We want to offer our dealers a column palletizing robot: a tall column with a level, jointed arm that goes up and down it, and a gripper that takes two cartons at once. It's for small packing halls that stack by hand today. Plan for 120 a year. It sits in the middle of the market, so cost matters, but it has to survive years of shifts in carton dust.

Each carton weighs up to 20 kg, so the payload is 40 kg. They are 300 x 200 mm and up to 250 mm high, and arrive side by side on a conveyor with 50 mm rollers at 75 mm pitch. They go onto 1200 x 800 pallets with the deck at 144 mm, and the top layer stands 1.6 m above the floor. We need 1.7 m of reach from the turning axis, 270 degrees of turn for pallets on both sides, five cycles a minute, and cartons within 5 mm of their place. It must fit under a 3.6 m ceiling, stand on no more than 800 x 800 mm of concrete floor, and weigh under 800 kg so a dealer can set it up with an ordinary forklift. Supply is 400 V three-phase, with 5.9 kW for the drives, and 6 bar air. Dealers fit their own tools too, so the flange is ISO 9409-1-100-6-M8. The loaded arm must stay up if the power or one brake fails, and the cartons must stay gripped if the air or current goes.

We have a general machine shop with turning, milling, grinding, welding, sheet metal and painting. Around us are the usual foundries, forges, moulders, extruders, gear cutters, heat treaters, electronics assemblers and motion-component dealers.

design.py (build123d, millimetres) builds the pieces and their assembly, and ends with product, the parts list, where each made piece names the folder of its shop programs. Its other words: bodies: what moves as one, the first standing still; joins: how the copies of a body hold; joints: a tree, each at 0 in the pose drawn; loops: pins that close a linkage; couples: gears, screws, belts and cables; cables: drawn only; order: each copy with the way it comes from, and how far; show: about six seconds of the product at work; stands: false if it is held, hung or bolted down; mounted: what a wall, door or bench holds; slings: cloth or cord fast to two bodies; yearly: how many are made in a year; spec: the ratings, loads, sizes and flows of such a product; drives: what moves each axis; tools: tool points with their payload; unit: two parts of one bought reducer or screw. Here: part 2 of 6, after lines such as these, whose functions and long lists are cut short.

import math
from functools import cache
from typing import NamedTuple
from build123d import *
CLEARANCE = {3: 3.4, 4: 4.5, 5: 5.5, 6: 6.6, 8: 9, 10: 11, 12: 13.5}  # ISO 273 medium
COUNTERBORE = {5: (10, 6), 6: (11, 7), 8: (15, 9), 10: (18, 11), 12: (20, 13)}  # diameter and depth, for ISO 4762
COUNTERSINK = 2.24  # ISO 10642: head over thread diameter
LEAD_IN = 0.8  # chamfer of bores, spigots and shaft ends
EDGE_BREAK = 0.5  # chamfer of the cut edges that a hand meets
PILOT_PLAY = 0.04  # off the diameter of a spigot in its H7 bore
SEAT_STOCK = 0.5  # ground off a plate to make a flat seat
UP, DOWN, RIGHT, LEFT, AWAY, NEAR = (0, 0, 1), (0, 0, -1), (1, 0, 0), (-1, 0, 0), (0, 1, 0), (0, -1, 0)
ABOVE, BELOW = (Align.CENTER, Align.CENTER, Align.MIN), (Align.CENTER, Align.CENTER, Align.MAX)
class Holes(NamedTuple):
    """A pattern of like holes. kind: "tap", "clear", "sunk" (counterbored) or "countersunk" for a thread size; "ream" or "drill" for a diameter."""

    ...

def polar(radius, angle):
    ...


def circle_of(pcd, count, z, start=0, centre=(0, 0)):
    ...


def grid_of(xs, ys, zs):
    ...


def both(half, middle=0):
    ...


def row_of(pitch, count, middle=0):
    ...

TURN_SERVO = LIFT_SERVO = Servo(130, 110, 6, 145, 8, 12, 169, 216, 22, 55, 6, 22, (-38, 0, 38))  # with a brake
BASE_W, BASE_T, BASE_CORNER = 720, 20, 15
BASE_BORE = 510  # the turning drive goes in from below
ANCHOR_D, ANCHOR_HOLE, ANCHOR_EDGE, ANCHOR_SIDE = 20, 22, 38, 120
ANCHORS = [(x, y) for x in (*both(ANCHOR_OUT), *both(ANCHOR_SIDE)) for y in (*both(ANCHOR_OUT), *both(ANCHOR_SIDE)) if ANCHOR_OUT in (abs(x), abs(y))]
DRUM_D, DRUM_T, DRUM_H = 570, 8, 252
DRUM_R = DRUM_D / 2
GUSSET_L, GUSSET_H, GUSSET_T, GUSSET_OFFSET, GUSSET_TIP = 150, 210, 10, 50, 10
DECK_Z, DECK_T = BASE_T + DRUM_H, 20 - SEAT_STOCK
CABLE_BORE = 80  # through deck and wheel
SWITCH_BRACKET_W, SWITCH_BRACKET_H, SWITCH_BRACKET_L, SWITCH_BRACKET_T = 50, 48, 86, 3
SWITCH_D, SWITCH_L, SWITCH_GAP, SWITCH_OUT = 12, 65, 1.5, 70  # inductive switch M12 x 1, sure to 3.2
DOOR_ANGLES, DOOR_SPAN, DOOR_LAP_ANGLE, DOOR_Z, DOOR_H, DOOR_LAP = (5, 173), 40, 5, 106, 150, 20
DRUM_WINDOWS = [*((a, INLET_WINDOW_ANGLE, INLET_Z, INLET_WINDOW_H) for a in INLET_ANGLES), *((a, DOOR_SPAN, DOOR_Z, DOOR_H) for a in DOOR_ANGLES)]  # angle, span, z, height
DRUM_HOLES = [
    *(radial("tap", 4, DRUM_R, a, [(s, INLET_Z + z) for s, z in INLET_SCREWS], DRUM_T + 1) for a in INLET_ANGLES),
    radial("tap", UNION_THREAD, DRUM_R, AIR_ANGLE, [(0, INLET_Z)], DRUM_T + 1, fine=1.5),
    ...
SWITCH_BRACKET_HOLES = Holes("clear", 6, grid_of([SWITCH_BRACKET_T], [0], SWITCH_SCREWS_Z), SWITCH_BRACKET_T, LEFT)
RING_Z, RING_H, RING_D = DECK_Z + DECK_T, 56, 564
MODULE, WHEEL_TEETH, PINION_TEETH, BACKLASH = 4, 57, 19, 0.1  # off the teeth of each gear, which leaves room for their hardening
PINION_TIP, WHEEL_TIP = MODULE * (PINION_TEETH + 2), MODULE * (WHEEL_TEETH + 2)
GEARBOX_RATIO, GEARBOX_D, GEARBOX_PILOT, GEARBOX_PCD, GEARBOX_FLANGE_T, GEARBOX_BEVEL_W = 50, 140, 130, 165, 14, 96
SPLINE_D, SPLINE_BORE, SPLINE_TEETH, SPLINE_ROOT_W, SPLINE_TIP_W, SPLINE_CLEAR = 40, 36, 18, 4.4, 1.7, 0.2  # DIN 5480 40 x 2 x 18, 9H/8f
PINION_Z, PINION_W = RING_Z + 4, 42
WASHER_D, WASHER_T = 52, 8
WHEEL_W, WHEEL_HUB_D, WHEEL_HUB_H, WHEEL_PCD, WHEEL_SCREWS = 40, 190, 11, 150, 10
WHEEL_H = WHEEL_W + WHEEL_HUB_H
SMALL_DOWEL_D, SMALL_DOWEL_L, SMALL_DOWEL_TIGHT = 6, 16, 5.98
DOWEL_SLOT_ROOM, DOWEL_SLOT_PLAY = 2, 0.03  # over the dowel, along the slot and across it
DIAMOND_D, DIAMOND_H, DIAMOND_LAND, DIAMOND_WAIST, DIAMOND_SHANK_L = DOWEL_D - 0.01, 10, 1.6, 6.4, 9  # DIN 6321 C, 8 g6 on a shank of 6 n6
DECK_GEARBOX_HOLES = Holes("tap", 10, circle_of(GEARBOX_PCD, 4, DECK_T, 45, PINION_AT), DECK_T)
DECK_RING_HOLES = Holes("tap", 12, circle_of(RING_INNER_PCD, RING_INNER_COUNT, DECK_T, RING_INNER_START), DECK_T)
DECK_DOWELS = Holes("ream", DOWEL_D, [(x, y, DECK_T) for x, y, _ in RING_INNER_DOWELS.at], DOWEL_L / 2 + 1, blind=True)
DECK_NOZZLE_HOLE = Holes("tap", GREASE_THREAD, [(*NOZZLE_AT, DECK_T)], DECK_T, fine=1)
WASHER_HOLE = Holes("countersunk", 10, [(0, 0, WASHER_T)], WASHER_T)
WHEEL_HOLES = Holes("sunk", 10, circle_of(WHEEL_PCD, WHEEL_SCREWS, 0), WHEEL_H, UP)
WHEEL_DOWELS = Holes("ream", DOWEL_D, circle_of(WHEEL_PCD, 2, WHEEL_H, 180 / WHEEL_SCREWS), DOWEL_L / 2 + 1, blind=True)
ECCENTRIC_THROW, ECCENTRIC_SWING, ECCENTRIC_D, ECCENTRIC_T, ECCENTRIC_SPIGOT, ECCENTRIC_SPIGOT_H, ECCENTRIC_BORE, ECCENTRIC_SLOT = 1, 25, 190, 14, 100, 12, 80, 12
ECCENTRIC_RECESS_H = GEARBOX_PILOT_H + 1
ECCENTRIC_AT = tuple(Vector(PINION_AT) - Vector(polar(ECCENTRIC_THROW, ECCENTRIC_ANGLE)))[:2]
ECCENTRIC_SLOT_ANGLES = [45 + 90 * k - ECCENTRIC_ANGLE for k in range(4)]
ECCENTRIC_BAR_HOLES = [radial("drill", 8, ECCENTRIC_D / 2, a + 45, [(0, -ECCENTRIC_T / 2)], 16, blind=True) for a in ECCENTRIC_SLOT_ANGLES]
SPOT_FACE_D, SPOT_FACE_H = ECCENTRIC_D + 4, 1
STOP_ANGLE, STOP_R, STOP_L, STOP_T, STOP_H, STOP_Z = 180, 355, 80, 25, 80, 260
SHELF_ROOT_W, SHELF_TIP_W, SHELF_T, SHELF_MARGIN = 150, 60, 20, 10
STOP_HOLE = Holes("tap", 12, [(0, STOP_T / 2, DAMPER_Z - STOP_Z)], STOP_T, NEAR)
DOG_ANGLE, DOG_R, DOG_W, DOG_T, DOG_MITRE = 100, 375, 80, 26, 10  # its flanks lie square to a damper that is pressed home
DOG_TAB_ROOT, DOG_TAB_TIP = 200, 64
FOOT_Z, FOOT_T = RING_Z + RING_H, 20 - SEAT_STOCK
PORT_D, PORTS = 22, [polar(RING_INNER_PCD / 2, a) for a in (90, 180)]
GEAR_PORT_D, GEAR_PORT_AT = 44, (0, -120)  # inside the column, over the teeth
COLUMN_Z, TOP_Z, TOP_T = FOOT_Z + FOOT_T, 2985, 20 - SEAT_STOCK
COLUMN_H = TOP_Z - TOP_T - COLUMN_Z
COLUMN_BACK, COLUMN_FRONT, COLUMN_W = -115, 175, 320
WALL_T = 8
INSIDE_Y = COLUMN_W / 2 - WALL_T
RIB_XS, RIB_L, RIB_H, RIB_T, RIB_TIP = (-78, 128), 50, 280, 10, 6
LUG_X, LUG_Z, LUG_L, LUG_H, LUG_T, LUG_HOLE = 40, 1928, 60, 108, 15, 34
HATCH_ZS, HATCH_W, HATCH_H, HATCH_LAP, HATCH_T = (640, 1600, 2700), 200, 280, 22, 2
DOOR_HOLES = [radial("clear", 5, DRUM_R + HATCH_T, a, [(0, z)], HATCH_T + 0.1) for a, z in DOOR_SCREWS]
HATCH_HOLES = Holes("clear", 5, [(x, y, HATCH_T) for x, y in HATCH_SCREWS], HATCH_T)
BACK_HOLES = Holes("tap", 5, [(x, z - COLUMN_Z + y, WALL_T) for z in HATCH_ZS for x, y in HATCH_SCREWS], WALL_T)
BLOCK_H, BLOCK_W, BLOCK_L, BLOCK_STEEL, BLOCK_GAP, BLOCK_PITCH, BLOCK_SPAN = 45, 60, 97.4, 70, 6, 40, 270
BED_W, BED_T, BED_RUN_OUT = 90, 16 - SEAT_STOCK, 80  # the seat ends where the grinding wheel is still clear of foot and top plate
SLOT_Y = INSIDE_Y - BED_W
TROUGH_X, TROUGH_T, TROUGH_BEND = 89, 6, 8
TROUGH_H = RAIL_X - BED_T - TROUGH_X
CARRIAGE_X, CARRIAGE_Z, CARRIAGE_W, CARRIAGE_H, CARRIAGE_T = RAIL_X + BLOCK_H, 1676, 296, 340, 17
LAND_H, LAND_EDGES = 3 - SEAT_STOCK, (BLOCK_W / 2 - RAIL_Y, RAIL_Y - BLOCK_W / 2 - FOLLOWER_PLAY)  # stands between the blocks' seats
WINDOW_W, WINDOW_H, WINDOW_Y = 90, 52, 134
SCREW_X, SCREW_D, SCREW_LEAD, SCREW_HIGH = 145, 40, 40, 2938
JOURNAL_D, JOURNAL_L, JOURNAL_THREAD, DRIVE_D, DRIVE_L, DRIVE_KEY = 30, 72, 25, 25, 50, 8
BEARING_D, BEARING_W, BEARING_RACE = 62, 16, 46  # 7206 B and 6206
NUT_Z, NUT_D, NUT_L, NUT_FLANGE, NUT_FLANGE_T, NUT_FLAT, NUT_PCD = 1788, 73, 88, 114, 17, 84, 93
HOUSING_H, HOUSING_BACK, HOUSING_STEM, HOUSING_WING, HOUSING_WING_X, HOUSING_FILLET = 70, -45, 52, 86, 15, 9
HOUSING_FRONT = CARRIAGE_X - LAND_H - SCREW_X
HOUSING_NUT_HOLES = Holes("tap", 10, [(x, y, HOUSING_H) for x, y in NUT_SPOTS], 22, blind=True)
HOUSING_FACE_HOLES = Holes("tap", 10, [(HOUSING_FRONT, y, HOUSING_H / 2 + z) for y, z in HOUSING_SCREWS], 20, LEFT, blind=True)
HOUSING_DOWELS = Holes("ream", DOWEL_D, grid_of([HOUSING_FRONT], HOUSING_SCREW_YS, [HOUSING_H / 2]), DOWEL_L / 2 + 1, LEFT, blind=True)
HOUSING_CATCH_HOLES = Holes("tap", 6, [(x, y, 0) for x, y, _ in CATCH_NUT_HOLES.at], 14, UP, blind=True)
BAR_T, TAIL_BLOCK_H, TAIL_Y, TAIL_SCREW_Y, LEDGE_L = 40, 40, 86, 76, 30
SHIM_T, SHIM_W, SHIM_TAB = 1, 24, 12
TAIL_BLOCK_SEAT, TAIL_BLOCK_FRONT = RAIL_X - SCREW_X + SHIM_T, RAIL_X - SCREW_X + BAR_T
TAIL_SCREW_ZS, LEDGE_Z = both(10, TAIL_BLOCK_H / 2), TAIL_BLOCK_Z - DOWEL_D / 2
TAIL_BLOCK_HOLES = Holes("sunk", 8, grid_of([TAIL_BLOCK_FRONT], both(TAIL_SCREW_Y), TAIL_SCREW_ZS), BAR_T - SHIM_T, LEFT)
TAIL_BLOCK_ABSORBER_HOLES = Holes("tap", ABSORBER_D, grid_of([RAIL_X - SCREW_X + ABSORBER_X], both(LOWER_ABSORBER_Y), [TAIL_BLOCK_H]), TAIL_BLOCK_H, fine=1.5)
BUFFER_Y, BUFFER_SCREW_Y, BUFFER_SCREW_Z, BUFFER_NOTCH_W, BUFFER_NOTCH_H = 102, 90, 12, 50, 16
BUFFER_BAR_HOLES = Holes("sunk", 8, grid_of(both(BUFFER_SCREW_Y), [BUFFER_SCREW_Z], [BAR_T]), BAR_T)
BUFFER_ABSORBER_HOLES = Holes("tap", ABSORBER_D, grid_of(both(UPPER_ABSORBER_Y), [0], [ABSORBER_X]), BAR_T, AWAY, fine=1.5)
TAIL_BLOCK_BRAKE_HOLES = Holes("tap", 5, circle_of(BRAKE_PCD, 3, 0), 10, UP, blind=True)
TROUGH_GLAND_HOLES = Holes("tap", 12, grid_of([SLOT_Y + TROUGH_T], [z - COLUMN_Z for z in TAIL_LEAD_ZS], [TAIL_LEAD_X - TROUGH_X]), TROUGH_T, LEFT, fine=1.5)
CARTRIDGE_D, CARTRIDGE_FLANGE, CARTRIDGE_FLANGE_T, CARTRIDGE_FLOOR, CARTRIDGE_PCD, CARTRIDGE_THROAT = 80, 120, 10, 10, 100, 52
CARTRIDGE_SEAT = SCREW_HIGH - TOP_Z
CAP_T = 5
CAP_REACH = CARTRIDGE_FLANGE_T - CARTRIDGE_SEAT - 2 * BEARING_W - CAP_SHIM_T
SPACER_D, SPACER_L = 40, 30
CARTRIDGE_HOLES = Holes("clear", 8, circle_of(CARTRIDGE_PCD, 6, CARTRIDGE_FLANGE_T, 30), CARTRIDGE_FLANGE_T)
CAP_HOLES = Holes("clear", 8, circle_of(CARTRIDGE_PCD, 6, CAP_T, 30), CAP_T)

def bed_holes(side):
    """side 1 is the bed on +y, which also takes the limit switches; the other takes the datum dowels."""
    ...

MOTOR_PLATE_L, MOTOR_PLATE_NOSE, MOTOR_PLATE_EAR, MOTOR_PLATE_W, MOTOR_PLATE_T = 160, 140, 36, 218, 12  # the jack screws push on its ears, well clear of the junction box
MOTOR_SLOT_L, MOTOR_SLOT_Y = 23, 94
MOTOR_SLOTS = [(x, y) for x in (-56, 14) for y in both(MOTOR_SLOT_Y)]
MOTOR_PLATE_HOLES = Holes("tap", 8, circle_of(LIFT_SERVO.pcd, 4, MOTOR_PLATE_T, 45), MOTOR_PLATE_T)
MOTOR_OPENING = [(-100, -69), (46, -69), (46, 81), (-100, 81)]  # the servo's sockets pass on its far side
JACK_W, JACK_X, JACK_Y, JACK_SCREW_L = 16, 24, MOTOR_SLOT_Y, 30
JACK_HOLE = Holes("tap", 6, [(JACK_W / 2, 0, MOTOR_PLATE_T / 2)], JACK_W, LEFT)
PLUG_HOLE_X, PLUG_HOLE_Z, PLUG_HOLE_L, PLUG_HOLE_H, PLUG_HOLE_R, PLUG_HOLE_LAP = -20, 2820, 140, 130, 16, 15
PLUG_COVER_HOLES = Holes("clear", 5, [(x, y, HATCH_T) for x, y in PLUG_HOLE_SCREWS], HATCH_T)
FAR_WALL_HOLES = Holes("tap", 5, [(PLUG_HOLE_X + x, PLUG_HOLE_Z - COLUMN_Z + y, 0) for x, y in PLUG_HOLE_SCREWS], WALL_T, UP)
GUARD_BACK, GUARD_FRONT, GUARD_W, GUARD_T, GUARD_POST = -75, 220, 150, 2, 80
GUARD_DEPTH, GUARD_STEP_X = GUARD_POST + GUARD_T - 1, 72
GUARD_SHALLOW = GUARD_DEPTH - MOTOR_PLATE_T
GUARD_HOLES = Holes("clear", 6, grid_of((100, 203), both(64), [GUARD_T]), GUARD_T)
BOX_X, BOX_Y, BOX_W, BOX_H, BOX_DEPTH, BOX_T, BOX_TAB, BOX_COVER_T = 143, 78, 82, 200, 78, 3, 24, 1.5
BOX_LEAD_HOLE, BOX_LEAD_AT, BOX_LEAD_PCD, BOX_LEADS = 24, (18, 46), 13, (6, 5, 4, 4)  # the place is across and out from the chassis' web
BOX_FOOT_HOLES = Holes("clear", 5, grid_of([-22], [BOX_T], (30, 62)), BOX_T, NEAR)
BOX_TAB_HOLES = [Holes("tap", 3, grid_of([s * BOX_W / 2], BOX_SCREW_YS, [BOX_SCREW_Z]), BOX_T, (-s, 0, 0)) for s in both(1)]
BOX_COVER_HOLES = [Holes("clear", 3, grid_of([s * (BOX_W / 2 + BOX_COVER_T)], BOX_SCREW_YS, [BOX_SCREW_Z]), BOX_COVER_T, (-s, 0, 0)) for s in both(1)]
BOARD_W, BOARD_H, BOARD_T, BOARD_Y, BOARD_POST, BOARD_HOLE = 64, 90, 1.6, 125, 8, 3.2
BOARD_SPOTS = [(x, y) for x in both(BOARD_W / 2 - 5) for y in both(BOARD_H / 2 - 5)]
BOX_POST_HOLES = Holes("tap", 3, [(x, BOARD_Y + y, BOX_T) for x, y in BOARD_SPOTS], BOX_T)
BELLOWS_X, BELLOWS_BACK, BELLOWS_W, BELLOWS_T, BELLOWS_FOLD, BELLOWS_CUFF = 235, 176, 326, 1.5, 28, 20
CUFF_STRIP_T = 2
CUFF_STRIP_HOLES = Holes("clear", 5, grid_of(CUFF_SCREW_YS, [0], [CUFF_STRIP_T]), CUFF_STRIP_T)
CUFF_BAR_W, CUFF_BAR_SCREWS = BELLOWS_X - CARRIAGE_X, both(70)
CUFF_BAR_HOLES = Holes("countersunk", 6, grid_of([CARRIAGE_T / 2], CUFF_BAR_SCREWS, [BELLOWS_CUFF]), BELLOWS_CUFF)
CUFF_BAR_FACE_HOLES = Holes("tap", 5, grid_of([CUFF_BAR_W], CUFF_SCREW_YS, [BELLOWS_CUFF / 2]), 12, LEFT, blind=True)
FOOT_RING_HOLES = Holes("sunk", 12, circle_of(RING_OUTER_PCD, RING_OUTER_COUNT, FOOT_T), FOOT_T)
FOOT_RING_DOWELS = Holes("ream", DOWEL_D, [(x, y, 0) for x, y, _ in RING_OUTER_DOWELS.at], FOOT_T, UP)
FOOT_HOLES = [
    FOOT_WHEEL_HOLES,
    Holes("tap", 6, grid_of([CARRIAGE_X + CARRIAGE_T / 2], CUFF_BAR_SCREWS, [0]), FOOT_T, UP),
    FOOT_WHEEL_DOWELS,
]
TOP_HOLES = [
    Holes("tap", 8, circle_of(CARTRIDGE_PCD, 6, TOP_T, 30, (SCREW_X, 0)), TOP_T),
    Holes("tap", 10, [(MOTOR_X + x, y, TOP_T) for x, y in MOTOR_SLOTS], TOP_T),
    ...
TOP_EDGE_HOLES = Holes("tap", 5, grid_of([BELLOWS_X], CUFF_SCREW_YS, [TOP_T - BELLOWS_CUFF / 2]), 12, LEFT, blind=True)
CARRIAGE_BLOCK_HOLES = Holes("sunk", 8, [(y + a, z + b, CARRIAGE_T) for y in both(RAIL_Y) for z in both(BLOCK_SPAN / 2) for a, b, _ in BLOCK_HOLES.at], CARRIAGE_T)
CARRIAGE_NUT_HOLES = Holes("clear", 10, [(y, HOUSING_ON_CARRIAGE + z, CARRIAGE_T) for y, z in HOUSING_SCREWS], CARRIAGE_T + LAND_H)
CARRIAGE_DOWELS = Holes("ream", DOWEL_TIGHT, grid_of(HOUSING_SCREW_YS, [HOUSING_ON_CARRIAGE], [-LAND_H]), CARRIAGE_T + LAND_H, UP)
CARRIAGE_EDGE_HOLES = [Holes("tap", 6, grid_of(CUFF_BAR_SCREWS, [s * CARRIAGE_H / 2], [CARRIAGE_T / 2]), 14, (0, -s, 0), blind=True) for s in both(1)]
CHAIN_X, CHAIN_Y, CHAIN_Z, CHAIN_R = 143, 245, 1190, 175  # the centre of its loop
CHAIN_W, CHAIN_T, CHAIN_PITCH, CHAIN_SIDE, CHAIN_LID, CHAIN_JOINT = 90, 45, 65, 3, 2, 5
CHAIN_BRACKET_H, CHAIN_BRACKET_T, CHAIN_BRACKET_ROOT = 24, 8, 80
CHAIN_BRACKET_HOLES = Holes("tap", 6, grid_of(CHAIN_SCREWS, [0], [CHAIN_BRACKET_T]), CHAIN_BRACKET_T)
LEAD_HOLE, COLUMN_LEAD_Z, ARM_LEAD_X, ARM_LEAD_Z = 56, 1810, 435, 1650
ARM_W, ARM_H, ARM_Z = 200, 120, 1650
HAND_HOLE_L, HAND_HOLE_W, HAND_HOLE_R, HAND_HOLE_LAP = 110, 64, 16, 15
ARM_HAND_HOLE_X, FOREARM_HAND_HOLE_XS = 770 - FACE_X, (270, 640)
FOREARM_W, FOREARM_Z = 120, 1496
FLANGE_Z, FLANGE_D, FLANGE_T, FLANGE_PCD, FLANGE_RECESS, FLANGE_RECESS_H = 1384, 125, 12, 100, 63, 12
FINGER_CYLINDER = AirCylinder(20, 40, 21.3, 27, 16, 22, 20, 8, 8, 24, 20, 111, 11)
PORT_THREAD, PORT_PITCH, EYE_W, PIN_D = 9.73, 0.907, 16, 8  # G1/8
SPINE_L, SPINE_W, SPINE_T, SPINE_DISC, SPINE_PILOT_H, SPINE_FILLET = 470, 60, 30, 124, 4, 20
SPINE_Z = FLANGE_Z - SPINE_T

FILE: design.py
JAW_X, JAW_Y, JAW_W, JAW_T, ROD_Z = 112.5, -244, 196, 10, 1294  # the jaw's inner face stands at JAW_Y; all six fingers lie at one pitch
JAW_TOP, JAW_LOW, FAR_LOW, FAR_TAB, FAR_Y = 28, -234, -282, 84, 120
SLOT_X, SLOT_L, SLOT_W, JAW_SLOT_YS, FAR_SLOT_YS = 53, 60, 17, (-54, -112, -170), (-96, -188)
FACING_W, FACING_T, FACING_TOP, FACING_MARGIN = 164, 2, -22, 2  # at a friction of 0.7 a pair holds 580 N; a carton of 20 kg at full speed asks 355
CARTON_W = 300  # as the jaws' switches are set
GUIDE_X, GUIDE_D, GUIDE_L, GUIDE_Y = 62, 16, 266, -105
GUIDE_BAR_L, GUIDE_BAR_T, GUIDE_BAR_LOW = 430, 15, -28
BUSH_D, BUSH_L, BUSH_FLANGE, BUSH_FLANGE_T, BUSH_PCD = 28, 37, 48, 6, 38  # LMF 16, two on each rod: the jaw's moment is 600 N on each
REAR_BAR_Y, REAR_BAR_T, REAR_BAR_SCREWS = -25, 12, (*both(80), *both(147))  # hangs under the spine
REAR_SLOT_W, REAR_SLOT_L = 40, 66  # passes a cylinder, and the tube over it
BUSH_XS = [x + g for x in both(JAW_X) for g in both(GUIDE_X)]
SIDE_BAR_X, SIDE_BAR_W = JAW_X + GUIDE_X, 30
SIDE_BAR_L, SIDE_BAR_SCREWS = FAR_Y - GUIDE_Y, both(8)
FRAME_TOP = SPINE_Z - ROD_Z
FRAME_SCREW_YS = [FRAME_TOP - SIDE_BAR_W / 2 + s for s in SIDE_BAR_SCREWS]
FAR_BEAM_H, FAR_BEAM_T = 50, 25
FAR_SCREWS = [(x, y) for x in both(28) for y in (FRAME_TOP - 40, FRAME_TOP - 10)]
HEAD_H, HEAD_T, HEAD_EYE, BOSS_D, BOSS_H, BOSS_PCD = 50, 20, 24, 48, 6, 35
BOSS_XS = row_of(GUIDE_X, 3)
HEAD_SCREWS = [(x, y) for boss in BOSS_XS for x, y, _ in circle_of(BOSS_PCD, 4, 0, 45, (boss, 0))]
ISLAND_X, ISLAND_L, ISLAND_W, ISLAND_H, ISLAND_FOOT, ISLAND_SCREWS = -116, 76, 56, 38, 6, both(44)
ISLAND_STATIONS, ISLAND_ROWS = row_of(18, 4), (12, 26)
ISLAND_HOLES = Holes("clear", 4, grid_of(ISLAND_SCREWS, [0], [ISLAND_FOOT]), ISLAND_FOOT)
SPINE_FLANGE_HOLES = Holes("clear", 8, circle_of(FLANGE_PCD, 6, SPINE_T), SPINE_T)
SPINE_BAR_HOLES = Holes("clear", 8, grid_of(both(SIDE_BAR_X), both(14), [SPINE_T]), SPINE_T)
SPINE_REAR_HOLES = Holes("sunk", 6, grid_of(REAR_BAR_SCREWS, [REAR_BAR_Y + REAR_BAR_T / 2], [SPINE_T]), SPINE_T)
# The pilot centres the spine in the tool flange, and a diamond pin only clocks it: its lands lie across the radius
SPINE_HOLES = [Holes("ream", SMALL_DOWEL_TIGHT, circle_of(FLANGE_PCD, 1, SPINE_T, 90), DIAMOND_SHANK_L + 1, blind=True), Holes("tap", 4, [(ISLAND_X + x, 0, SPINE_T) for x in ISLAND_SCREWS], 12, blind=True)]
SIDE_BAR_HOLES = Holes("tap", 8, grid_of([0], both(14), [SIDE_BAR_W]), SIDE_BAR_W)
SIDE_BAR_END_HOLES = [Holes("tap", 6, [(0, y, SIDE_BAR_W / 2 + s) for s in SIDE_BAR_SCREWS], 18, way, blind=True) for y, way in ((GUIDE_Y, AWAY), (FAR_Y, NEAR))]

# Both bushes of a rod lie in line: the bars meet on milled faces, and each joint is dowelled. Each bar takes its first dowel
# in a reamed hole and its second in a slot that points at the first
BAR_DOWEL_X, BAR_DOWEL_Y, BAR_DOWEL_DEPTH = 8, 23, SMALL_DOWEL_L / 2
SIDE_BAR_DOWELS = Holes("ream", SMALL_DOWEL_D, [(s * BAR_DOWEL_X, -s * BAR_DOWEL_Y, SIDE_BAR_W) for s in both(1)], BAR_DOWEL_DEPTH + 1, blind=True)
SIDE_BAR_END_DOWEL = Holes("ream", SMALL_DOWEL_TIGHT, [(BAR_DOWEL_X, GUIDE_Y, SIDE_BAR_W / 2)], BAR_DOWEL_DEPTH, AWAY, blind=True)
GUIDE_BAR_DOWELS = Holes("ream", SMALL_DOWEL_D, grid_of(both(SIDE_BAR_X, BAR_DOWEL_X), [FRAME_TOP - SIDE_BAR_W / 2], [GUIDE_BAR_T]), GUIDE_BAR_T)
REAR_BAR_DOWELS = Holes("ream", SMALL_DOWEL_D, grid_of(both(JAW_X), [FRAME_TOP], [REAR_BAR_T / 2]), BAR_DOWEL_DEPTH + 1, NEAR, blind=True)
SPINE_DOWEL_SPOTS = [(bar + x, y, 0) for bar in both(SIDE_BAR_X) for x, y, _ in SIDE_BAR_DOWELS.at] + grid_of(both(JAW_X), [REAR_BAR_Y + REAR_BAR_T / 2], [0])
SPINE_BAR_DOWELS = Holes("ream", SMALL_DOWEL_TIGHT, SPINE_DOWEL_SPOTS, BAR_DOWEL_DEPTH, UP, blind=True)

# Each cylinder has a reed switch for either state, and the island a pressure switch. The arm moves a load only while air, clamped jaws and fingers in
# are all signalled, and leaves it only on open jaws and fingers out; a broken lead signals neither. A box behind the spine gathers the reeds
REED_H, REED_L, REED_LEAD = 7, 24, 5
INPUT_BOX_X, INPUT_BOX_L, INPUT_BOX_T, INPUT_BOX_FOOT, INPUT_SOCKET_D, INPUT_SOCKET_L = 128, 88, 18, 5, 9, 12
INPUT_SOCKETS = [(x, y) for y in both(7) for x in row_of(20, 4)]
INPUT_BOX_HOLES = Holes("clear", 4, grid_of(both(INPUT_BOX_L / 2 + 6), [0], [INPUT_BOX_FOOT]), INPUT_BOX_FOOT)
SPINE_BOX_HOLES = Holes("tap", 4, [(INPUT_BOX_X + x, SPINE_W / 2, SPINE_T / 2) for x, _, _ in INPUT_BOX_HOLES.at], 8, NEAR, blind=True)
ISLAND_GAUGE_PORT = Holes("tap", 5, [(ISLAND_STATIONS[0], ISLAND_W / 2, ISLAND_H / 2)], 6, NEAR)
ISLAND_INPUT_YS, PRESSURE_SWITCH_D, PRESSURE_SWITCH_L, PRESSURE_SWITCH_STEM = both(10), 14, 30, 5
BUSH_HOLES = Holes("clear", 4, circle_of(BUSH_PCD, 4, BUSH_FLANGE_T, 45), BUSH_FLANGE_T)
GUIDE_BAR_FRAME_HOLES = Holes("clear", 6, grid_of(both(SIDE_BAR_X), FRAME_SCREW_YS, [GUIDE_BAR_T]), GUIDE_BAR_T)
GUIDE_BAR_HOLES, REAR_BAR_HOLES = (Holes("tap", 4, [p for x in BUSH_XS for p in circle_of(BUSH_PCD, 4, t, 45, (x, 0))], t) for t in (GUIDE_BAR_T, REAR_BAR_T))
REAR_BAR_EDGE_HOLES = Holes("tap", 6, grid_of(REAR_BAR_SCREWS, [FRAME_TOP], [REAR_BAR_T / 2]), 16, NEAR, blind=True)
FAR_BEAM_FRAME_HOLES = Holes("clear", 6, grid_of(both(SIDE_BAR_X), FRAME_SCREW_YS, [0]), FAR_BEAM_T, UP)
FAR_BEAM_PLATE_HOLES = Holes("tap", 6, [(j + x, y, 0) for j in both(JAW_X) for x, y in FAR_SCREWS], FAR_BEAM_T, UP)
FAR_PLATE_HOLES = Holes("clear", 6, [(x, y, JAW_T) for x, y in FAR_SCREWS], JAW_T)
HEAD_PLATE_HOLES = Holes("clear", 5, [(x, y, HEAD_T) for x, y in HEAD_SCREWS], HEAD_T)
HEAD_HOLES = [Holes("ream", GUIDE_D, grid_of(both(GUIDE_X), [0], [HEAD_T]), HEAD_T), Holes("drill", HEAD_EYE, [(0, 0, HEAD_T)], HEAD_T)]
HEAD_SET_HOLES = Holes("tap", 6, grid_of(both(GUIDE_X), [HEAD_H / 2], [(HEAD_T - BOSS_H) / 2]), HEAD_H / 2 - GUIDE_D / 2 + 1, NEAR)
PHOTOCELL_W, PHOTOCELL_H, PHOTOCELL_T, PHOTOCELL_SCREWS = 20, 32, 12, both(12.7)  # on the left jaw's edge, it looks down for the pallet and the layer below
PHOTOCELL_HOLES = Holes("clear", 3, grid_of([0], PHOTOCELL_SCREWS, [PHOTOCELL_T]), PHOTOCELL_T)
HEAD_END_HOLES = Holes("tap", 3, grid_of([-JAW_W / 2], PHOTOCELL_SCREWS, [(HEAD_T - BOSS_H) / 2]), 10, RIGHT, blind=True)

# Fingers: a shaft under each jaw, swung by an upright cylinder
SHAFT_Y, SHAFT_Z, SHAFT_D, SHAFT_JOURNAL, SHAFT_BODY = -268, 1046, 16, 12, 166
PLAIN_BUSH_D, PLAIN_BUSH_L, PLAIN_BUSH_FLANGE, END_PLAY = 14, 10, 20, 0.2
HANGER_T, HANGER_H, HANGER_R, HANGER_TIP, HANGER_SCREWS = 10, 102, 14, 14, (34, 84)
HANGER_X = SHAFT_BODY / 2 + END_PLAY + 1
SHAFT_L = 2 * (SHAFT_BODY / 2 + HANGER_T + 2)
SHAFT_OUT = JAW_Y - JAW_T - SHAFT_Y
HANGER_HOLES = [Holes("ream", PLAIN_BUSH_D, [(0, 0, HANGER_T)], HANGER_T), Holes("tap", 5, grid_of([SHAFT_OUT], HANGER_SCREWS, [HANGER_T / 2]), 2 * HANGER_R, LEFT)]
FINGER_PITCH, FINGER_T, FINGER_BOSS, FINGER_LEG, FINGER_DROP, FINGER_TOE, FINGER_SWING = 75, 8, 13, 14, 64, 54, 45
PAD_W, PAD_L, PAD_T, PAD_FROM = 14, 42, 3, 19  # they pass between rollers of 50 at a pitch of 75
LEVER_L, LEVER_R = 53.5, 8  # at 6 bar a comb holds 8.5 N m, which is 330 N under the edge of the carton
LEVER_PIN = polar(LEVER_L, 180 + FINGER_SWING / 2)
FINGER_BORE = Holes("ream", SHAFT_D, [(0, 0, FINGER_T)], FINGER_T)
LEVER_HOLE = Holes("ream", PIN_D, [(*LEVER_PIN, FINGER_T)], FINGER_T)
FORK_W, FORK_L, FORK_GRIP = 16, 32, 10  # DIN 71752, 8 x 16
CLEVIS_W, CLEVIS_L, CLEVIS_LOW, CLEVIS_PIN, CLEVIS_FLOOR, CLEVIS_SCREWS = 30, 36, -7, 25, 11, (0, 15)
CLEVIS_SLOT = EYE_W + 2 * END_PLAY
CLEVIS_HOLES = [Holes("tap", 5, grid_of([0], CLEVIS_SCREWS, [0]), CLEVIS_FLOOR, UP), Holes("ream", PIN_D, [(CLEVIS_W / 2, 0, CLEVIS_PIN)], CLEVIS_W, LEFT)]
STRUT_L = FINGER_CYLINDER.pivot + FINGER_CYLINDER.rod_out + FINGER_CYLINDER.thread_l + FORK_L - FORK_GRIP
PIN_Y, PIN_Z = SHAFT_Y + LEVER_PIN[0], SHAFT_Z - LEVER_PIN[1]
PIVOT_Y = JAW_Y - JAW_T - CLEVIS_PIN
PIVOT_Z = PIN_Z + math.sqrt(STRUT_L**2 - (PIN_Y - PIVOT_Y) ** 2)
JAW_HANGER_HOLES = Holes("countersunk", 5, grid_of(both(HANGER_X + HANGER_T / 2), [SHAFT_Z - ROD_Z + z for z in HANGER_SCREWS], [0]), JAW_T, UP)
JAW_CLEVIS_HOLES = Holes("countersunk", 5, grid_of([0], [PIVOT_Z - ROD_Z + z for z in CLEVIS_SCREWS], [0]), JAW_T, UP)
JAW_HEAD_HOLES = Holes("tap", 5, [(x, y, 0) for x, y in HEAD_SCREWS], JAW_T, UP)


# ================================================================ features
def place(origin, z_dir=UP, x_dir=None):
    return Location(Plane(origin, x_dir=x_dir, z_dir=z_dir))


def drill(*patterns):
    """Cuts hole patterns into the part that is being built; threads are plain, at the major diameter."""
    for holes in patterns:
        with Locations(*[place(p, -Vector(holes.way)) for p in holes.at]):
            if holes.kind == "sunk":
                Cylinder(COUNTERBORE[holes.size][0] / 2, COUNTERBORE[holes.size][1], align=BELOW, mode=Mode.SUBTRACT)
            if holes.kind == "countersunk":
                Cone(holes.size / 2, COUNTERSINK * holes.size / 2, (COUNTERSINK - 1) * holes.size / 2, align=BELOW, mode=Mode.SUBTRACT)
            if holes.blind:
                Cylinder(holes.core / 2, holes.drilled, align=BELOW, mode=Mode.SUBTRACT)
            Cylinder((holes.size if holes.kind in ("tap", "ream", "drill") else CLEARANCE[holes.size]) / 2, holes.depth, align=BELOW, mode=Mode.SUBTRACT)


def outline(*corners):
    """A face through corners (x, y), or (x, y, radius) where one is rounded."""
    spans, points = [], [Vector(c[0], c[1]) for c in corners]
    for k, corner in enumerate(corners):
        here, radius = points[k], corner[2] if len(corner) > 2 else 0
        back, on = (points[k - 1] - here).normalized(), (points[(k + 1) % len(points)] - here).normalized()
        half = math.acos(back.dot(on)) / 2
        reach = radius / math.tan(half)
        spans.append((here + back * reach, here + (back + on).normalized() * (radius / math.sin(half) - radius), here + on * reach))
    edges = []
    for k, (start, middle, end) in enumerate(spans):
        if (start - spans[k - 1][2]).length > 1e-6:
            edges.append(Edge.make_line(spans[k - 1][2], start))
        if (end - start).length > 1e-6:
            edges.append(Edge.make_three_point_arc(start, middle, end))
    face = Face(Wire(edges))
    return face if face.normal_at().Z > 0 else -face


def chamfered(profile):
    """The corners of a turned profile, from (diameter, z), or (diameter, z, chamfer), to (radius, z)."""
    points, corners = [Vector(c[0] / 2, c[1]) for c in profile], []
    for k, corner in enumerate(profile):
        ways = [points[k - 1] - points[k], points[(k + 1) % len(points)] - points[k]]
        corners += [points[k] + way.normalized() * corner[2] for way in ways] if len(corner) > 2 else [points[k]]
    return [(p.X, p.Y) for p in corners]


def half_section(profile):
    return Plane.XZ * outline(*chamfered(profile))


def channel(width, height, thickness, bend):
    """Section of a folded U: the web's outside lies on y = 0, the legs rise to height."""
    out, inner = width / 2, width / 2 - thickness
    return outline((-out, height), (-out, 0, bend + thickness), (out, 0, bend + thickness), (out, height), (inner, height), (inner, thickness, bend), (-inner, thickness, bend), (-inner, height))


def seat_bore(centre, diameter, top):
    """A bored seat right through the part that is being built, with a lead-in at its top."""
    with Locations((*centre, top)):
        CounterSinkHole(diameter / 2, diameter / 2 + LEAD_IN, counter_sink_angle=90)


def first_of(pair):
    return pair._replace(at=pair.at[:1])


def dowel_slot(pair):
    """The mouth of the slot for the second dowel of a pair."""
    first, second = map(Vector, pair.at)
    with BuildSketch() as mouth:
        SlotOverall(pair.size + DOWEL_SLOT_ROOM, pair.size + DOWEL_SLOT_PLAY)
    return place(second, -Vector(pair.way), first - second) * mouth.face()


def rim(part, z):
    """The outer edges of a part's largest face at that height."""
    return part.faces().filter_by(Plane.XY).filter_by_position(Axis.Z, *both(0.01, z)).sort_by(SortBy.AREA)[-1].outer_wire().edges()


def mouths(part, *diameters):
    """The edges of the holes of these sizes in a plate's top."""
    return [edge for edge in part.edges().filter_by(GeomType.CIRCLE).group_by(Axis.Z)[-1] if round(2 * edge.radius, 2) in diameters]


def spline_corners(play=0):
    """The teeth of the gearbox's shaft, the first on +x; their flanks are drawn straight."""
    flank = [(SPLINE_BORE / 2 - SPLINE_CLEAR, SPLINE_ROOT_W - play), (SPLINE_D / 2, SPLINE_TIP_W - play)]
    tooth = [(r, -w) for r, w in flank] + flank[::-1]
    return [polar(r, 360 * k / SPLINE_TEETH + math.degrees(w / 2 / r)) for k in range(SPLINE_TEETH) for r, w in tooth]


def hand_hole():
    with BuildSketch() as opening:
        RectangleRounded(HAND_HOLE_L, HAND_HOLE_W, HAND_HOLE_R)
    return opening.face()


def gear_outline(teeth):
    """Involute teeth of 20 degrees, the first on +x."""
    pitch, pressure = MODULE * teeth / 2, math.radians(20)
    base, tip, root = pitch * math.cos(pressure), pitch + MODULE, pitch - 1.25 * MODULE
    involute = lambda angle: math.tan(angle) - angle
    half = lambda r: math.degrees((math.pi * MODULE / 2 - BACKLASH) / (2 * pitch) + involute(pressure) - involute(math.acos(min(base / r, 1))))
    low = max(base, root)
    radii = [low + (tip - low) * (k / 5) ** 1.5 for k in range(6)]
    edges = []
    for k in range(teeth):
        middle, step = 360 * k / teeth, 360 / teeth
        edges += [Edge.make_spline([Vector(*polar(r, middle + side * half(r))) for r in radii]) for side in both(1)]
        edges.append(Edge.make_three_point_arc(polar(tip, middle - half(tip)), polar(tip, middle), polar(tip, middle + half(tip))))
        edges.append(Edge.make_three_point_arc(polar(root, middle + half(low)), polar(root, middle + step / 2), polar(root, middle + step - half(low))))
        if low > root:
            edges += [Edge.make_line(polar(root, middle + side * half(low)), polar(low, middle + side * half(low))) for side in both(1)]
    face = Face(Wire(edges))
    face = face.fillet_2d((0.45 if low > root else 0.3) * MODULE, [v for v in face.vertices() if math.hypot(v.X, v.Y) < root + 0.01])
    return face if face.normal_at().Z > 0 else -face


# ================================================================ made pieces: pedestal
@cache
def make_base_plate():
    with BuildPart() as plate:
        with BuildSketch():
            RectangleRounded(BASE_W, BASE_W, BASE_CORNER)
            Circle(BASE_BORE / 2, mode=Mode.SUBTRACT)
            with Locations(*ANCHORS):
                Circle(ANCHOR_HOLE / 2, mode=Mode.SUBTRACT)
        extrude(amount=BASE_T)
        chamfer(rim(plate, BASE_T), EDGE_BREAK)
    return plate.part


@cache
def make_drum():
    with BuildPart() as drum:
        with BuildSketch():
            Circle(DRUM_R)
            Circle(DRUM_R - DRUM_T, mode=Mode.SUBTRACT)
        extrude(amount=DRUM_H)
        for angle, span, z, height in DRUM_WINDOWS:
            with BuildSketch(Plane.XY.offset(z)):
                Polygon((0, 0), *[polar(DRUM_D, edge) for edge in both(span / 2, angle)], align=None)
            extrude(amount=height / 2, both=True, mode=Mode.SUBTRACT)
        drill(*DRUM_HOLES)
    return drum.part


@cache
def make_drum_cover():
    with BuildPart() as cover:
        with BuildSketch(Plane.XY.offset(DOOR_Z)):
            Circle(DRUM_R + HATCH_T)
            Circle(DRUM_R, mode=Mode.SUBTRACT)
            Polygon((0, 0), *[polar(DRUM_D, edge) for edge in both(DOOR_SPAN / 2 + DOOR_LAP_ANGLE)], align=None, mode=Mode.INTERSECT)
        extrude(amount=DOOR_H / 2 + DOOR_LAP, both=True)
        drill(*DOOR_HOLES)
    return cover.part


@cache
def make_base_gusset():
    with BuildPart() as gusset:
        extrude(outline((0, 0), (GUSSET_L, 0), (GUSSET_L, GUSSET_TIP), (GUSSET_TIP, GUSSET_H), (0, GUSSET_H)), GUSSET_T)
    return gusset.part


@cache
def make_deck():
    with BuildPart() as deck:
        with BuildSketch():
            Circle(DRUM_R)
            Circle(CABLE_BORE / 2, mode=Mode.SUBTRACT)
        extrude(amount=DECK_T)
        chamfer(rim(deck, DECK_T), EDGE_BREAK)
        with Locations(place((*ECCENTRIC_AT, SPOT_FACE_H), DOWN)):
            Cylinder(SPOT_FACE_D / 2, SPOT_FACE_H, align=ABOVE, mode=Mode.SUBTRACT)
            CounterSinkHole(ECCENTRIC_SPIGOT / 2, ECCENTRIC_SPIGOT / 2 + LEAD_IN, counter_sink_angle=90)
        drill(DECK_GEARBOX_HOLES, DECK_RING_HOLES, first_of(DECK_DOWELS), DECK_NOZZLE_HOLE)
        extrude(dowel_slot(DECK_DOWELS), -DECK_DOWELS.depth, mode=Mode.SUBTRACT)
    return deck.part


ECCENTRIC_PROFILE = [
    (ECCENTRIC_BORE, -ECCENTRIC_T), (ECCENTRIC_D, -ECCENTRIC_T, 0.5), (ECCENTRIC_D, 0, 0.5), (ECCENTRIC_SPIGOT - PILOT_PLAY, 0),
    (ECCENTRIC_SPIGOT - PILOT_PLAY, ECCENTRIC_SPIGOT_H, LEAD_IN), (ECCENTRIC_BORE, ECCENTRIC_SPIGOT_H, 0.5),
]


@cache
def make_gearbox_eccentric():
    """z = 0 bears on the deck; the gearbox's recess and the slots for its screws lie off the axis, toward +x."""
    with BuildPart() as eccentric:
        revolve(half_section(ECCENTRIC_PROFILE), Axis.Z)
        with Locations((ECCENTRIC_THROW, 0, -ECCENTRIC_T)):
            Cylinder(GEARBOX_PILOT / 2, ECCENTRIC_RECESS_H, align=ABOVE, mode=Mode.SUBTRACT)
            Cone(GEARBOX_PILOT / 2 + LEAD_IN, GEARBOX_PILOT / 2, LEAD_IN, align=ABOVE, mode=Mode.SUBTRACT)
        with BuildSketch():
            for angle in ECCENTRIC_SLOT_ANGLES:
                SlotArc(Edge.make_three_point_arc(*[Vector(ECCENTRIC_THROW, 0) + polar(GEARBOX_PCD / 2, a) for a in row_of(ECCENTRIC_SWING, 3, angle)]), ECCENTRIC_SLOT)
        extrude(amount=-ECCENTRIC_T, mode=Mode.SUBTRACT)
        drill(*ECCENTRIC_BAR_HOLES)
    return eccentric.part


@cache
def make_stop_shelf():
    half = [(0, -SHELF_ROOT_W / 2), (DRUM_R + SHELF_MARGIN, -SHELF_ROOT_W / 2, SHELF_MARGIN), (STOP_R + STOP_L / 2, -SHELF_TIP_W / 2, SHELF_MARGIN)]
    with BuildPart() as shelf:
        with BuildSketch():
            add(outline(*half, *[(x, -y, *radius) for x, y, *radius in half[::-1]]))
            Circle(DRUM_R, mode=Mode.SUBTRACT)
        extrude(amount=SHELF_T)
    return shelf.part


@cache
def make_stop_bar():
    with BuildPart() as bar:
        Box(STOP_L, STOP_T, STOP_H, align=ABOVE)
        drill(STOP_HOLE)
    return bar.part


@cache
def make_switch_bracket():
    t = SWITCH_BRACKET_T
    with BuildPart() as bracket:
        section = outline((0, 0, 2 * t), (SWITCH_BRACKET_L, 0), (SWITCH_BRACKET_L, t), (t, t, t), (t, SWITCH_BRACKET_H), (0, SWITCH_BRACKET_H))
        extrude(Plane.XZ * section, SWITCH_BRACKET_W / 2, both=True)
        with Locations((SWITCH_OUT, 0)):
            Hole(SWITCH_D / 2 + 0.25)
        drill(SWITCH_BRACKET_HOLES)
    return bracket.part


PINION_PROFILE = [(SPLINE_BORE, 0, LEAD_IN), (PINION_TIP, 0, 1), (PINION_TIP, PINION_W, 1), (SPLINE_BORE, PINION_W, LEAD_IN)]
WHEEL_PROFILE = [(CABLE_BORE, 0, 2), (WHEEL_TIP, 0, 1), (WHEEL_TIP, WHEEL_W, 1), (WHEEL_HUB_D, WHEEL_W, 2), (WHEEL_HUB_D, WHEEL_H, 1), (CABLE_BORE, WHEEL_H, 2)]
WASHER_PROFILE = [(0, 0), (WASHER_D, 0, 0.5), (WASHER_D, WASHER_T, 1), (0, WASHER_T)]


@cache
def make_pinion():
    with BuildPart() as pinion:
        revolve(half_section(PINION_PROFILE), Axis.Z)
        extrude(gear_outline(PINION_TEETH), PINION_W, mode=Mode.INTERSECT)
        extrude(outline(*spline_corners()), PINION_W, mode=Mode.SUBTRACT)
    return pinion.part


@cache
def make_bull_gear():
    with BuildPart() as wheel:
        revolve(half_section(WHEEL_PROFILE), Axis.Z)
        extrude(gear_outline(WHEEL_TEETH), WHEEL_H, mode=Mode.INTERSECT)
        drill(WHEEL_HOLES, first_of(WHEEL_DOWELS))
        extrude(dowel_slot(WHEEL_DOWELS), -WHEEL_DOWELS.depth, mode=Mode.SUBTRACT)
    return wheel.part


@cache
def make_pinion_washer():
    with BuildPart() as washer:
        revolve(half_section(WASHER_PROFILE), Axis.Z)
        drill(WASHER_HOLE)
    return washer.part

# ================================================================ made pieces: column
@cache
def make_foot_plate():
    root, tip = math.sqrt(RING_D**2 - DOG_TAB_ROOT**2) / 2, DOG_R + DOG_W / 2 + 10
    with BuildPart() as plate:
        with BuildSketch():
            Circle(RING_D / 2)
            add(outline((root, -DOG_TAB_ROOT / 2), (tip, -DOG_TAB_TIP / 2, 10), (tip, DOG_TAB_TIP / 2, 10), (root, DOG_TAB_ROOT / 2)), rotation=DOG_ANGLE)
            Circle(CABLE_BORE / 2, mode=Mode.SUBTRACT)
            with Locations(*PORTS):
                Circle(PORT_D / 2, mode=Mode.SUBTRACT)
            with Locations(GEAR_PORT_AT):
                Circle(GEAR_PORT_D / 2, mode=Mode.SUBTRACT)
        extrude(amount=FOOT_T)
        chamfer(rim(plate, 0) + rim(plate, FOOT_T), EDGE_BREAK)
        drill(FOOT_RING_HOLES, *FOOT_HOLES, first_of(FOOT_RING_DOWELS))
        extrude(dowel_slot(FOOT_RING_DOWELS), -FOOT_RING_DOWELS.depth, mode=Mode.SUBTRACT)
        chamfer(mouths(plate, CABLE_BORE, COUNTERBORE[FOOT_RING_HOLES.size][0]), EDGE_BREAK)
    return plate.part


def wedge(width, half, mitre):
    """Plan of a length of bar along y, mitred at both ends; it widens toward +x."""
    return outline(*[(x, side * (half + x * math.tan(math.radians(mitre)))) for side in both(1) for x in both(-side * width / 2)])


@cache
def make_stop_dog():
    with BuildPart() as dog:
        extrude(wedge(DOG_W, DOG_T / 2, DOG_MITRE), DOG_W)
    return dog.part


def side_wall(outside):
    """outside is the height of the face that shows."""
    with BuildPart() as wall:
        with BuildSketch():
            with Locations((COLUMN_BACK, 0)):
                Rectangle(COLUMN_FRONT - COLUMN_BACK, COLUMN_H, align=Align.MIN)
        extrude(amount=WALL_T)
        chamfer(rim(wall, outside).filter_by(Axis.Y), EDGE_BREAK)
    return wall.part


@cache
def make_near_wall():
    return side_wall(WALL_T)


@cache
def make_far_wall():
    with BuildPart() as wall:
        add(side_wall(0))
        with Locations((CHAIN_X - CHAIN_R, COLUMN_LEAD_Z - COLUMN_Z)):
            Hole(LEAD_HOLE / 2)
        with BuildSketch():
            with Locations((PLUG_HOLE_X, PLUG_HOLE_Z - COLUMN_Z)):
                RectangleRounded(PLUG_HOLE_L, PLUG_HOLE_H, PLUG_HOLE_R)
        extrude(amount=WALL_T, mode=Mode.SUBTRACT)
        drill(FAR_WALL_HOLES)
    return wall.part


@cache
def make_back_wall():
    with BuildPart() as wall:
        with BuildSketch():
            Rectangle(2 * INSIDE_Y, COLUMN_H, align=(Align.CENTER, Align.MIN))
            with Locations(*[(0, z - COLUMN_Z) for z in HATCH_ZS]):
                RectangleRounded(HATCH_W, HATCH_H, HATCH_LAP, mode=Mode.SUBTRACT)
        extrude(amount=WALL_T)
        drill(BACK_HOLES)
    return wall.part


@cache
def make_trough():
    with BuildPart() as trough:
        extrude(Plane.XZ * channel(2 * (SLOT_Y + TROUGH_T), TROUGH_H, TROUGH_T, TROUGH_BEND), -COLUMN_H)
        drill(TROUGH_GLAND_HOLES)
    return trough.part


@cache
def make_diaphragm():
    with BuildPart() as diaphragm:
        with BuildSketch():
            with Locations((COLUMN_BACK + WALL_T, 0)):
                Rectangle(TROUGH_X - COLUMN_BACK - WALL_T, 2 * INSIDE_Y, align=(Align.MIN, Align.CENTER))
            Circle(CABLE_BORE / 2, mode=Mode.SUBTRACT)
        extrude(amount=WALL_T)
    return diaphragm.part


def rail_bed(side):
    with BuildPart() as bed:
        Box(BED_W, COLUMN_H, BED_T + SEAT_STOCK, align=(Align.CENTER, Align.MIN, Align.MIN))
        with Locations((0, COLUMN_H / 2, BED_T)):
            Box(BED_W, COLUMN_H - 2 * BED_RUN_OUT, SEAT_STOCK, align=ABOVE, mode=Mode.SUBTRACT)
        drill(*bed_holes(side))
    return bed.part


@cache
def make_near_rail_bed():
    return rail_bed(-1)


@cache
def make_far_rail_bed():
    return rail_bed(1)


@cache
def make_top_plate():
    with BuildPart() as plate:
        with BuildSketch():
            with Locations((COLUMN_BACK, 0)):
                Rectangle(BELLOWS_X - COLUMN_BACK, COLUMN_W, align=(Align.MIN, Align.CENTER))
            add(outline(*[(x, y, 5) for x, y in MOTOR_OPENING]), mode=Mode.SUBTRACT)
            with Locations((BOX_X - BOX_LEAD_AT[0], BOX_Y + BOX_LEAD_AT[1])):
                Circle(BOX_LEAD_HOLE / 2, mode=Mode.SUBTRACT)
            with Locations((SCREW_X, 0)):  # the cartridge has room to be set
                Circle(CARTRIDGE_D / 2 + 1, mode=Mode.SUBTRACT)
        extrude(amount=TOP_T)
        chamfer(rim(plate, TOP_T), EDGE_BREAK)
        drill(*TOP_HOLES, TOP_EDGE_HOLES)
    return plate.part


@cache
def make_foot_rib():
    with BuildPart() as rib:
        extrude(outline((0, 0), (RIB_L, 0), (RIB_L, RIB_TIP), (RIB_TIP, RIB_H), (0, RIB_H)), RIB_T)
    return rib.part


@cache
def make_lifting_lug():
    with BuildPart() as lug:
        extrude(outline((0, -LUG_H / 2), (LUG_L, -LUG_H / 3, LUG_T), (LUG_L, LUG_H / 3, LUG_T), (0, LUG_H / 2)), LUG_T)
        with Locations((LUG_L / 2 - 2, 0)):
            Hole(LUG_HOLE / 2)
    return lug.part


def chain_bracket(root):
    """An arm that reaches from a wall at y = root to the end link of the cable chain."""
    low, wall = -CHAIN_BRACKET_H / 2, root - CHAIN_Y
    with BuildPart() as bracket:
        extrude(outline((wall, low), (CHAIN_W / 2, low, 6), (CHAIN_W / 2, -low, 6), (-CHAIN_W / 2, -low, 30), (wall, low + CHAIN_BRACKET_ROOT)), CHAIN_BRACKET_T)
        drill(CHAIN_BRACKET_HOLES)
    return bracket.part


@cache
def make_column_chain_bracket():
    return chain_bracket(COLUMN_W / 2)


@cache
def make_jack_block():
    with BuildPart() as block:
        Box(JACK_W, JACK_W, JACK_W, align=ABOVE)
        drill(JACK_HOLE)
    return block.part


@cache
def make_hatch_cover():
    with BuildPart() as cover:
        with BuildSketch():
            RectangleRounded(HATCH_W + 2 * HATCH_LAP, HATCH_H + 2 * HATCH_LAP, HATCH_LAP / 2)
        extrude(amount=HATCH_T)
        chamfer(rim(cover, HATCH_T), EDGE_BREAK)
        drill(HATCH_HOLES)
    return cover.part


@cache
def make_plug_cover():
    with BuildPart() as cover:
        with BuildSketch():
            RectangleRounded(PLUG_HOLE_L + 2 * PLUG_HOLE_LAP, PLUG_HOLE_H + 2 * PLUG_HOLE_LAP, PLUG_HOLE_LAP / 2)
        extrude(amount=HATCH_T)
        drill(PLUG_COVER_HOLES)
    return cover.part


CARTRIDGE_PROFILE = [
    (CARTRIDGE_THROAT, CARTRIDGE_SEAT - CARTRIDGE_FLOOR, 0.5), (CARTRIDGE_D, CARTRIDGE_SEAT - CARTRIDGE_FLOOR, 1), (CARTRIDGE_D, 0), (CARTRIDGE_FLANGE, 0, 0.5),
    (CARTRIDGE_FLANGE, CARTRIDGE_FLANGE_T, 0.5), (BEARING_D, CARTRIDGE_FLANGE_T, LEAD_IN), (BEARING_D, CARTRIDGE_SEAT), (CARTRIDGE_THROAT, CARTRIDGE_SEAT),
]
CAP_PROFILE = [(CARTRIDGE_THROAT, -CAP_REACH, 0.5), (BEARING_D - 0.2, -CAP_REACH, LEAD_IN), (BEARING_D - 0.2, 0), (CARTRIDGE_FLANGE, 0, 0.5), (CARTRIDGE_FLANGE, CAP_T, 0.5), (CARTRIDGE_THROAT, CAP_T, 0.5)]
SPACER_PROFILE = [(JOURNAL_D + 0.1, 0, 0.5), (SPACER_D, 0, 0.5), (SPACER_D, SPACER_L, 0.5), (JOURNAL_D + 0.1, SPACER_L, 0.5)]


@cache
def make_bearing_cartridge():
    with BuildPart() as cartridge:
        revolve(half_section(CARTRIDGE_PROFILE), Axis.Z)
        drill(CARTRIDGE_HOLES)
    return cartridge.part


@cache
def make_bearing_cap():
    with BuildPart() as cap:
        revolve(half_section(CAP_PROFILE), Axis.Z)
        drill(CAP_HOLES)
    return cap.part


@cache
def make_bearing_spacer():
    with BuildPart() as spacer:
        revolve(half_section(SPACER_PROFILE), Axis.Z)
    return spacer.part


def tee(step, wing, front):
    """Plan of a block whose stem reaches back into the trough, round the ball screw."""
    half = [(HOUSING_BACK, -HOUSING_STEM, 6), (step, -HOUSING_STEM, HOUSING_FILLET), (step, -wing, 2), (front, -wing, 2)]
    return outline(*half, *[(x, -y, r) for x, y, r in half[::-1]])


def tail_block_plan():
    return tee(TAIL_BLOCK_SEAT, TAIL_Y, TAIL_BLOCK_FRONT)


def nut_housing_plan():
    return tee(HOUSING_WING_X, HOUSING_WING, HOUSING_FRONT)


@cache
def make_tail_block():
    with BuildPart() as block:
        extrude(tail_block_plan(), TAIL_BLOCK_H)
        seat_bore((0, 0), BEARING_D, TAIL_BLOCK_H)
        drill(TAIL_BLOCK_HOLES, TAIL_BLOCK_BRAKE_HOLES, TAIL_BLOCK_ABSORBER_HOLES)
    return block.part


@cache
def make_tail_shim():
    """It slides down over both screws; its tab stands above the block."""
    with BuildPart() as shim:
        with BuildSketch():
            RectangleRounded(SHIM_W, TAIL_BLOCK_H + SHIM_TAB, 2, align=(Align.CENTER, Align.MIN))
            SlotCenterToCenter(2 * TAIL_SCREW_ZS[1], CLEARANCE[8], rotation=90, mode=Mode.SUBTRACT)
        extrude(amount=SHIM_T)
    return shim.part


@cache
def make_nut_housing():
    with BuildPart() as housing:
        extrude(nut_housing_plan(), HOUSING_H)
        seat_bore((0, 0), NUT_D, HOUSING_H)
        drill(HOUSING_NUT_HOLES, HOUSING_FACE_HOLES, HOUSING_CATCH_HOLES, first_of(HOUSING_DOWELS))
        extrude(dowel_slot(HOUSING_DOWELS), -HOUSING_DOWELS.depth, mode=Mode.SUBTRACT)
    return housing.part


@cache
def make_buffer_bar():
    with BuildPart() as bar:
        Box(2 * BUFFER_Y, BAR_T, BAR_T, align=(Align.CENTER, Align.MIN, Align.MIN))
        Box(BUFFER_NOTCH_W, BAR_T, BUFFER_NOTCH_H, align=(Align.CENTER, Align.MIN, Align.MIN), mode=Mode.SUBTRACT)  # clears the ball screw
        drill(BUFFER_BAR_HOLES, BUFFER_ABSORBER_HOLES)
    return bar.part


@cache
def make_motor_plate():
    half = [(-MOTOR_PLATE_L / 2, -MOTOR_PLATE_W / 2), (MOTOR_PLATE_EAR, -MOTOR_PLATE_W / 2), (MOTOR_PLATE_EAR, -MOTOR_PLATE_NOSE / 2), (MOTOR_PLATE_L / 2, -MOTOR_PLATE_NOSE / 2)]
    with BuildPart() as plate:
        with BuildSketch():
            add(outline(*[(x, y, 6) for x, y in half], *[(x, -y, 6) for x, y in half[::-1]]))
            with Locations(*MOTOR_SLOTS):
                SlotOverall(MOTOR_SLOT_L, CLEARANCE[10], mode=Mode.SUBTRACT)
        extrude(amount=MOTOR_PLATE_T)
        seat_bore((0, 0), LIFT_SERVO.pilot, MOTOR_PLATE_T)
        drill(MOTOR_PLATE_HOLES)
    return plate.part


@cache
def make_belt_guard():
    """An upturned tray; its roof's underside lies on z = 0."""
    length, middle, corner = GUARD_FRONT - GUARD_BACK, (GUARD_FRONT + GUARD_BACK) / 2, 2 * GUARD_T
    with BuildPart() as guard:
        extrude(Plane((middle, 0, GUARD_T), AWAY, LEFT) * channel(GUARD_W, GUARD_DEPTH, GUARD_T, GUARD_T), length / 2 - corner, both=True)
        extrude(Plane((middle, 0, GUARD_T), RIGHT, AWAY) * channel(length, GUARD_DEPTH, GUARD_T, GUARD_T), GUARD_W / 2 - corner, both=True)
        with Locations((GUARD_STEP_X, 0, GUARD_T - GUARD_SHALLOW)):  # steps over the motor plate
            Box(length, GUARD_W, GUARD_DEPTH, align=(Align.MAX, Align.CENTER, Align.MAX), mode=Mode.SUBTRACT)
        drill(GUARD_HOLES)
    return guard.part


@cache
def make_box_chassis():
    """A tray: foot and roof are its long flanges, and two short ones take the cover's screws."""
    corner = 2 * BOX_T
    with BuildPart() as chassis:
        extrude(Plane((0, BOX_H / 2, 0), AWAY, RIGHT) * channel(BOX_H, BOX_DEPTH, BOX_T, BOX_T), BOX_W / 2 - corner, both=True)
        extrude(Plane((0, BOX_H / 2, 0), RIGHT, NEAR) * channel(BOX_W, BOX_TAB, BOX_T, BOX_T), BOX_H / 2 - corner, both=True)
        drill(Holes("drill", BOX_LEAD_HOLE, [(BOX_LEAD_AT[0], BOX_T, BOX_LEAD_AT[1])], BOX_T, NEAR), BOX_FOOT_HOLES, BOX_POST_HOLES, *BOX_TAB_HOLES)
    return chassis.part


BOX_COVER_W, BOX_COVER_DEPTH, BOX_COVER_LOW = BOX_W + 2 * BOX_COVER_T, BOX_DEPTH + 0.5 + BOX_COVER_T, 1


@cache
def make_box_cover():
    with BuildPart() as cover:
        extrude(Plane((0, BOX_COVER_LOW, BOX_COVER_DEPTH), RIGHT, AWAY) * channel(BOX_COVER_W, BOX_COVER_DEPTH, BOX_COVER_T, BOX_COVER_T), BOX_H - BOX_COVER_LOW)
        drill(*BOX_COVER_HOLES)
    return cover.part


@cache
def make_junction_board():
    with BuildPart() as board:
        with BuildSketch():
            Rectangle(BOARD_W, BOARD_H)
            with Locations(*BOARD_SPOTS):
                Circle(BOARD_HOLE / 2, mode=Mode.SUBTRACT)
        extrude(amount=BOARD_T)
    return board.part


@cache
def make_cuff_bar():
    with BuildPart() as bar:
        Box(CUFF_BAR_W, CARRIAGE_W, BELLOWS_CUFF, align=(Align.MIN, Align.CENTER, Align.MIN))
        drill(CUFF_BAR_HOLES, CUFF_BAR_FACE_HOLES)
    return bar.part


@cache
def make_cuff_strip():
    with BuildPart() as strip:
        with BuildSketch():
            RectangleRounded(COLUMN_W, BELLOWS_CUFF - 2, 2)
        extrude(amount=CUFF_STRIP_T)
        chamfer(rim(strip, CUFF_STRIP_T), EDGE_BREAK)
        drill(CUFF_STRIP_HOLES)
    return strip.part


# ================================================================ made pieces: arms
@cache
def make_carriage_plate():
    with BuildPart() as plate:
        with BuildSketch(Plane.XY.offset(-LAND_H)):
            RectangleRounded(CARRIAGE_W, CARRIAGE_H, 3)
            with Locations((0, WINDOW_Y)):  # a grease gun reaches the ball nut through it
                RectangleRounded(WINDOW_W, WINDOW_H, 5, mode=Mode.SUBTRACT)
        extrude(amount=CARRIAGE_T + LAND_H)
        chamfer(plate.edges().group_by(Axis.Z)[-1], EDGE_BREAK)
        for side, shoulder in zip(both(1), LAND_EDGES):  # the blocks' seats
            with Locations((shoulder + side * BLOCK_W, 0)):
                Box(2 * BLOCK_W, CARRIAGE_H, LAND_H, align=BELOW, mode=Mode.SUBTRACT)
        chamfer([edge for edge in plate.edges().filter_by_position(Axis.Z, *both(0.01)) if round(edge.center().X, 2) not in LAND_EDGES], EDGE_BREAK)
        drill(CARRIAGE_BLOCK_HOLES, CARRIAGE_NUT_HOLES, CARRIAGE_DOWELS, *CARRIAGE_EDGE_HOLES)
        chamfer(mouths(plate, COUNTERBORE[CARRIAGE_BLOCK_HOLES.size][0]), EDGE_BREAK)
    return plate.part


ARM_HAND_HOLE = Pos(ARM_HAND_HOLE_X, 0, ARM_H / 2)
FOREARM_HAND_HOLES = [place((x, FOREARM_W / 2, 0), AWAY, RIGHT) for x in FOREARM_HAND_HOLE_XS]
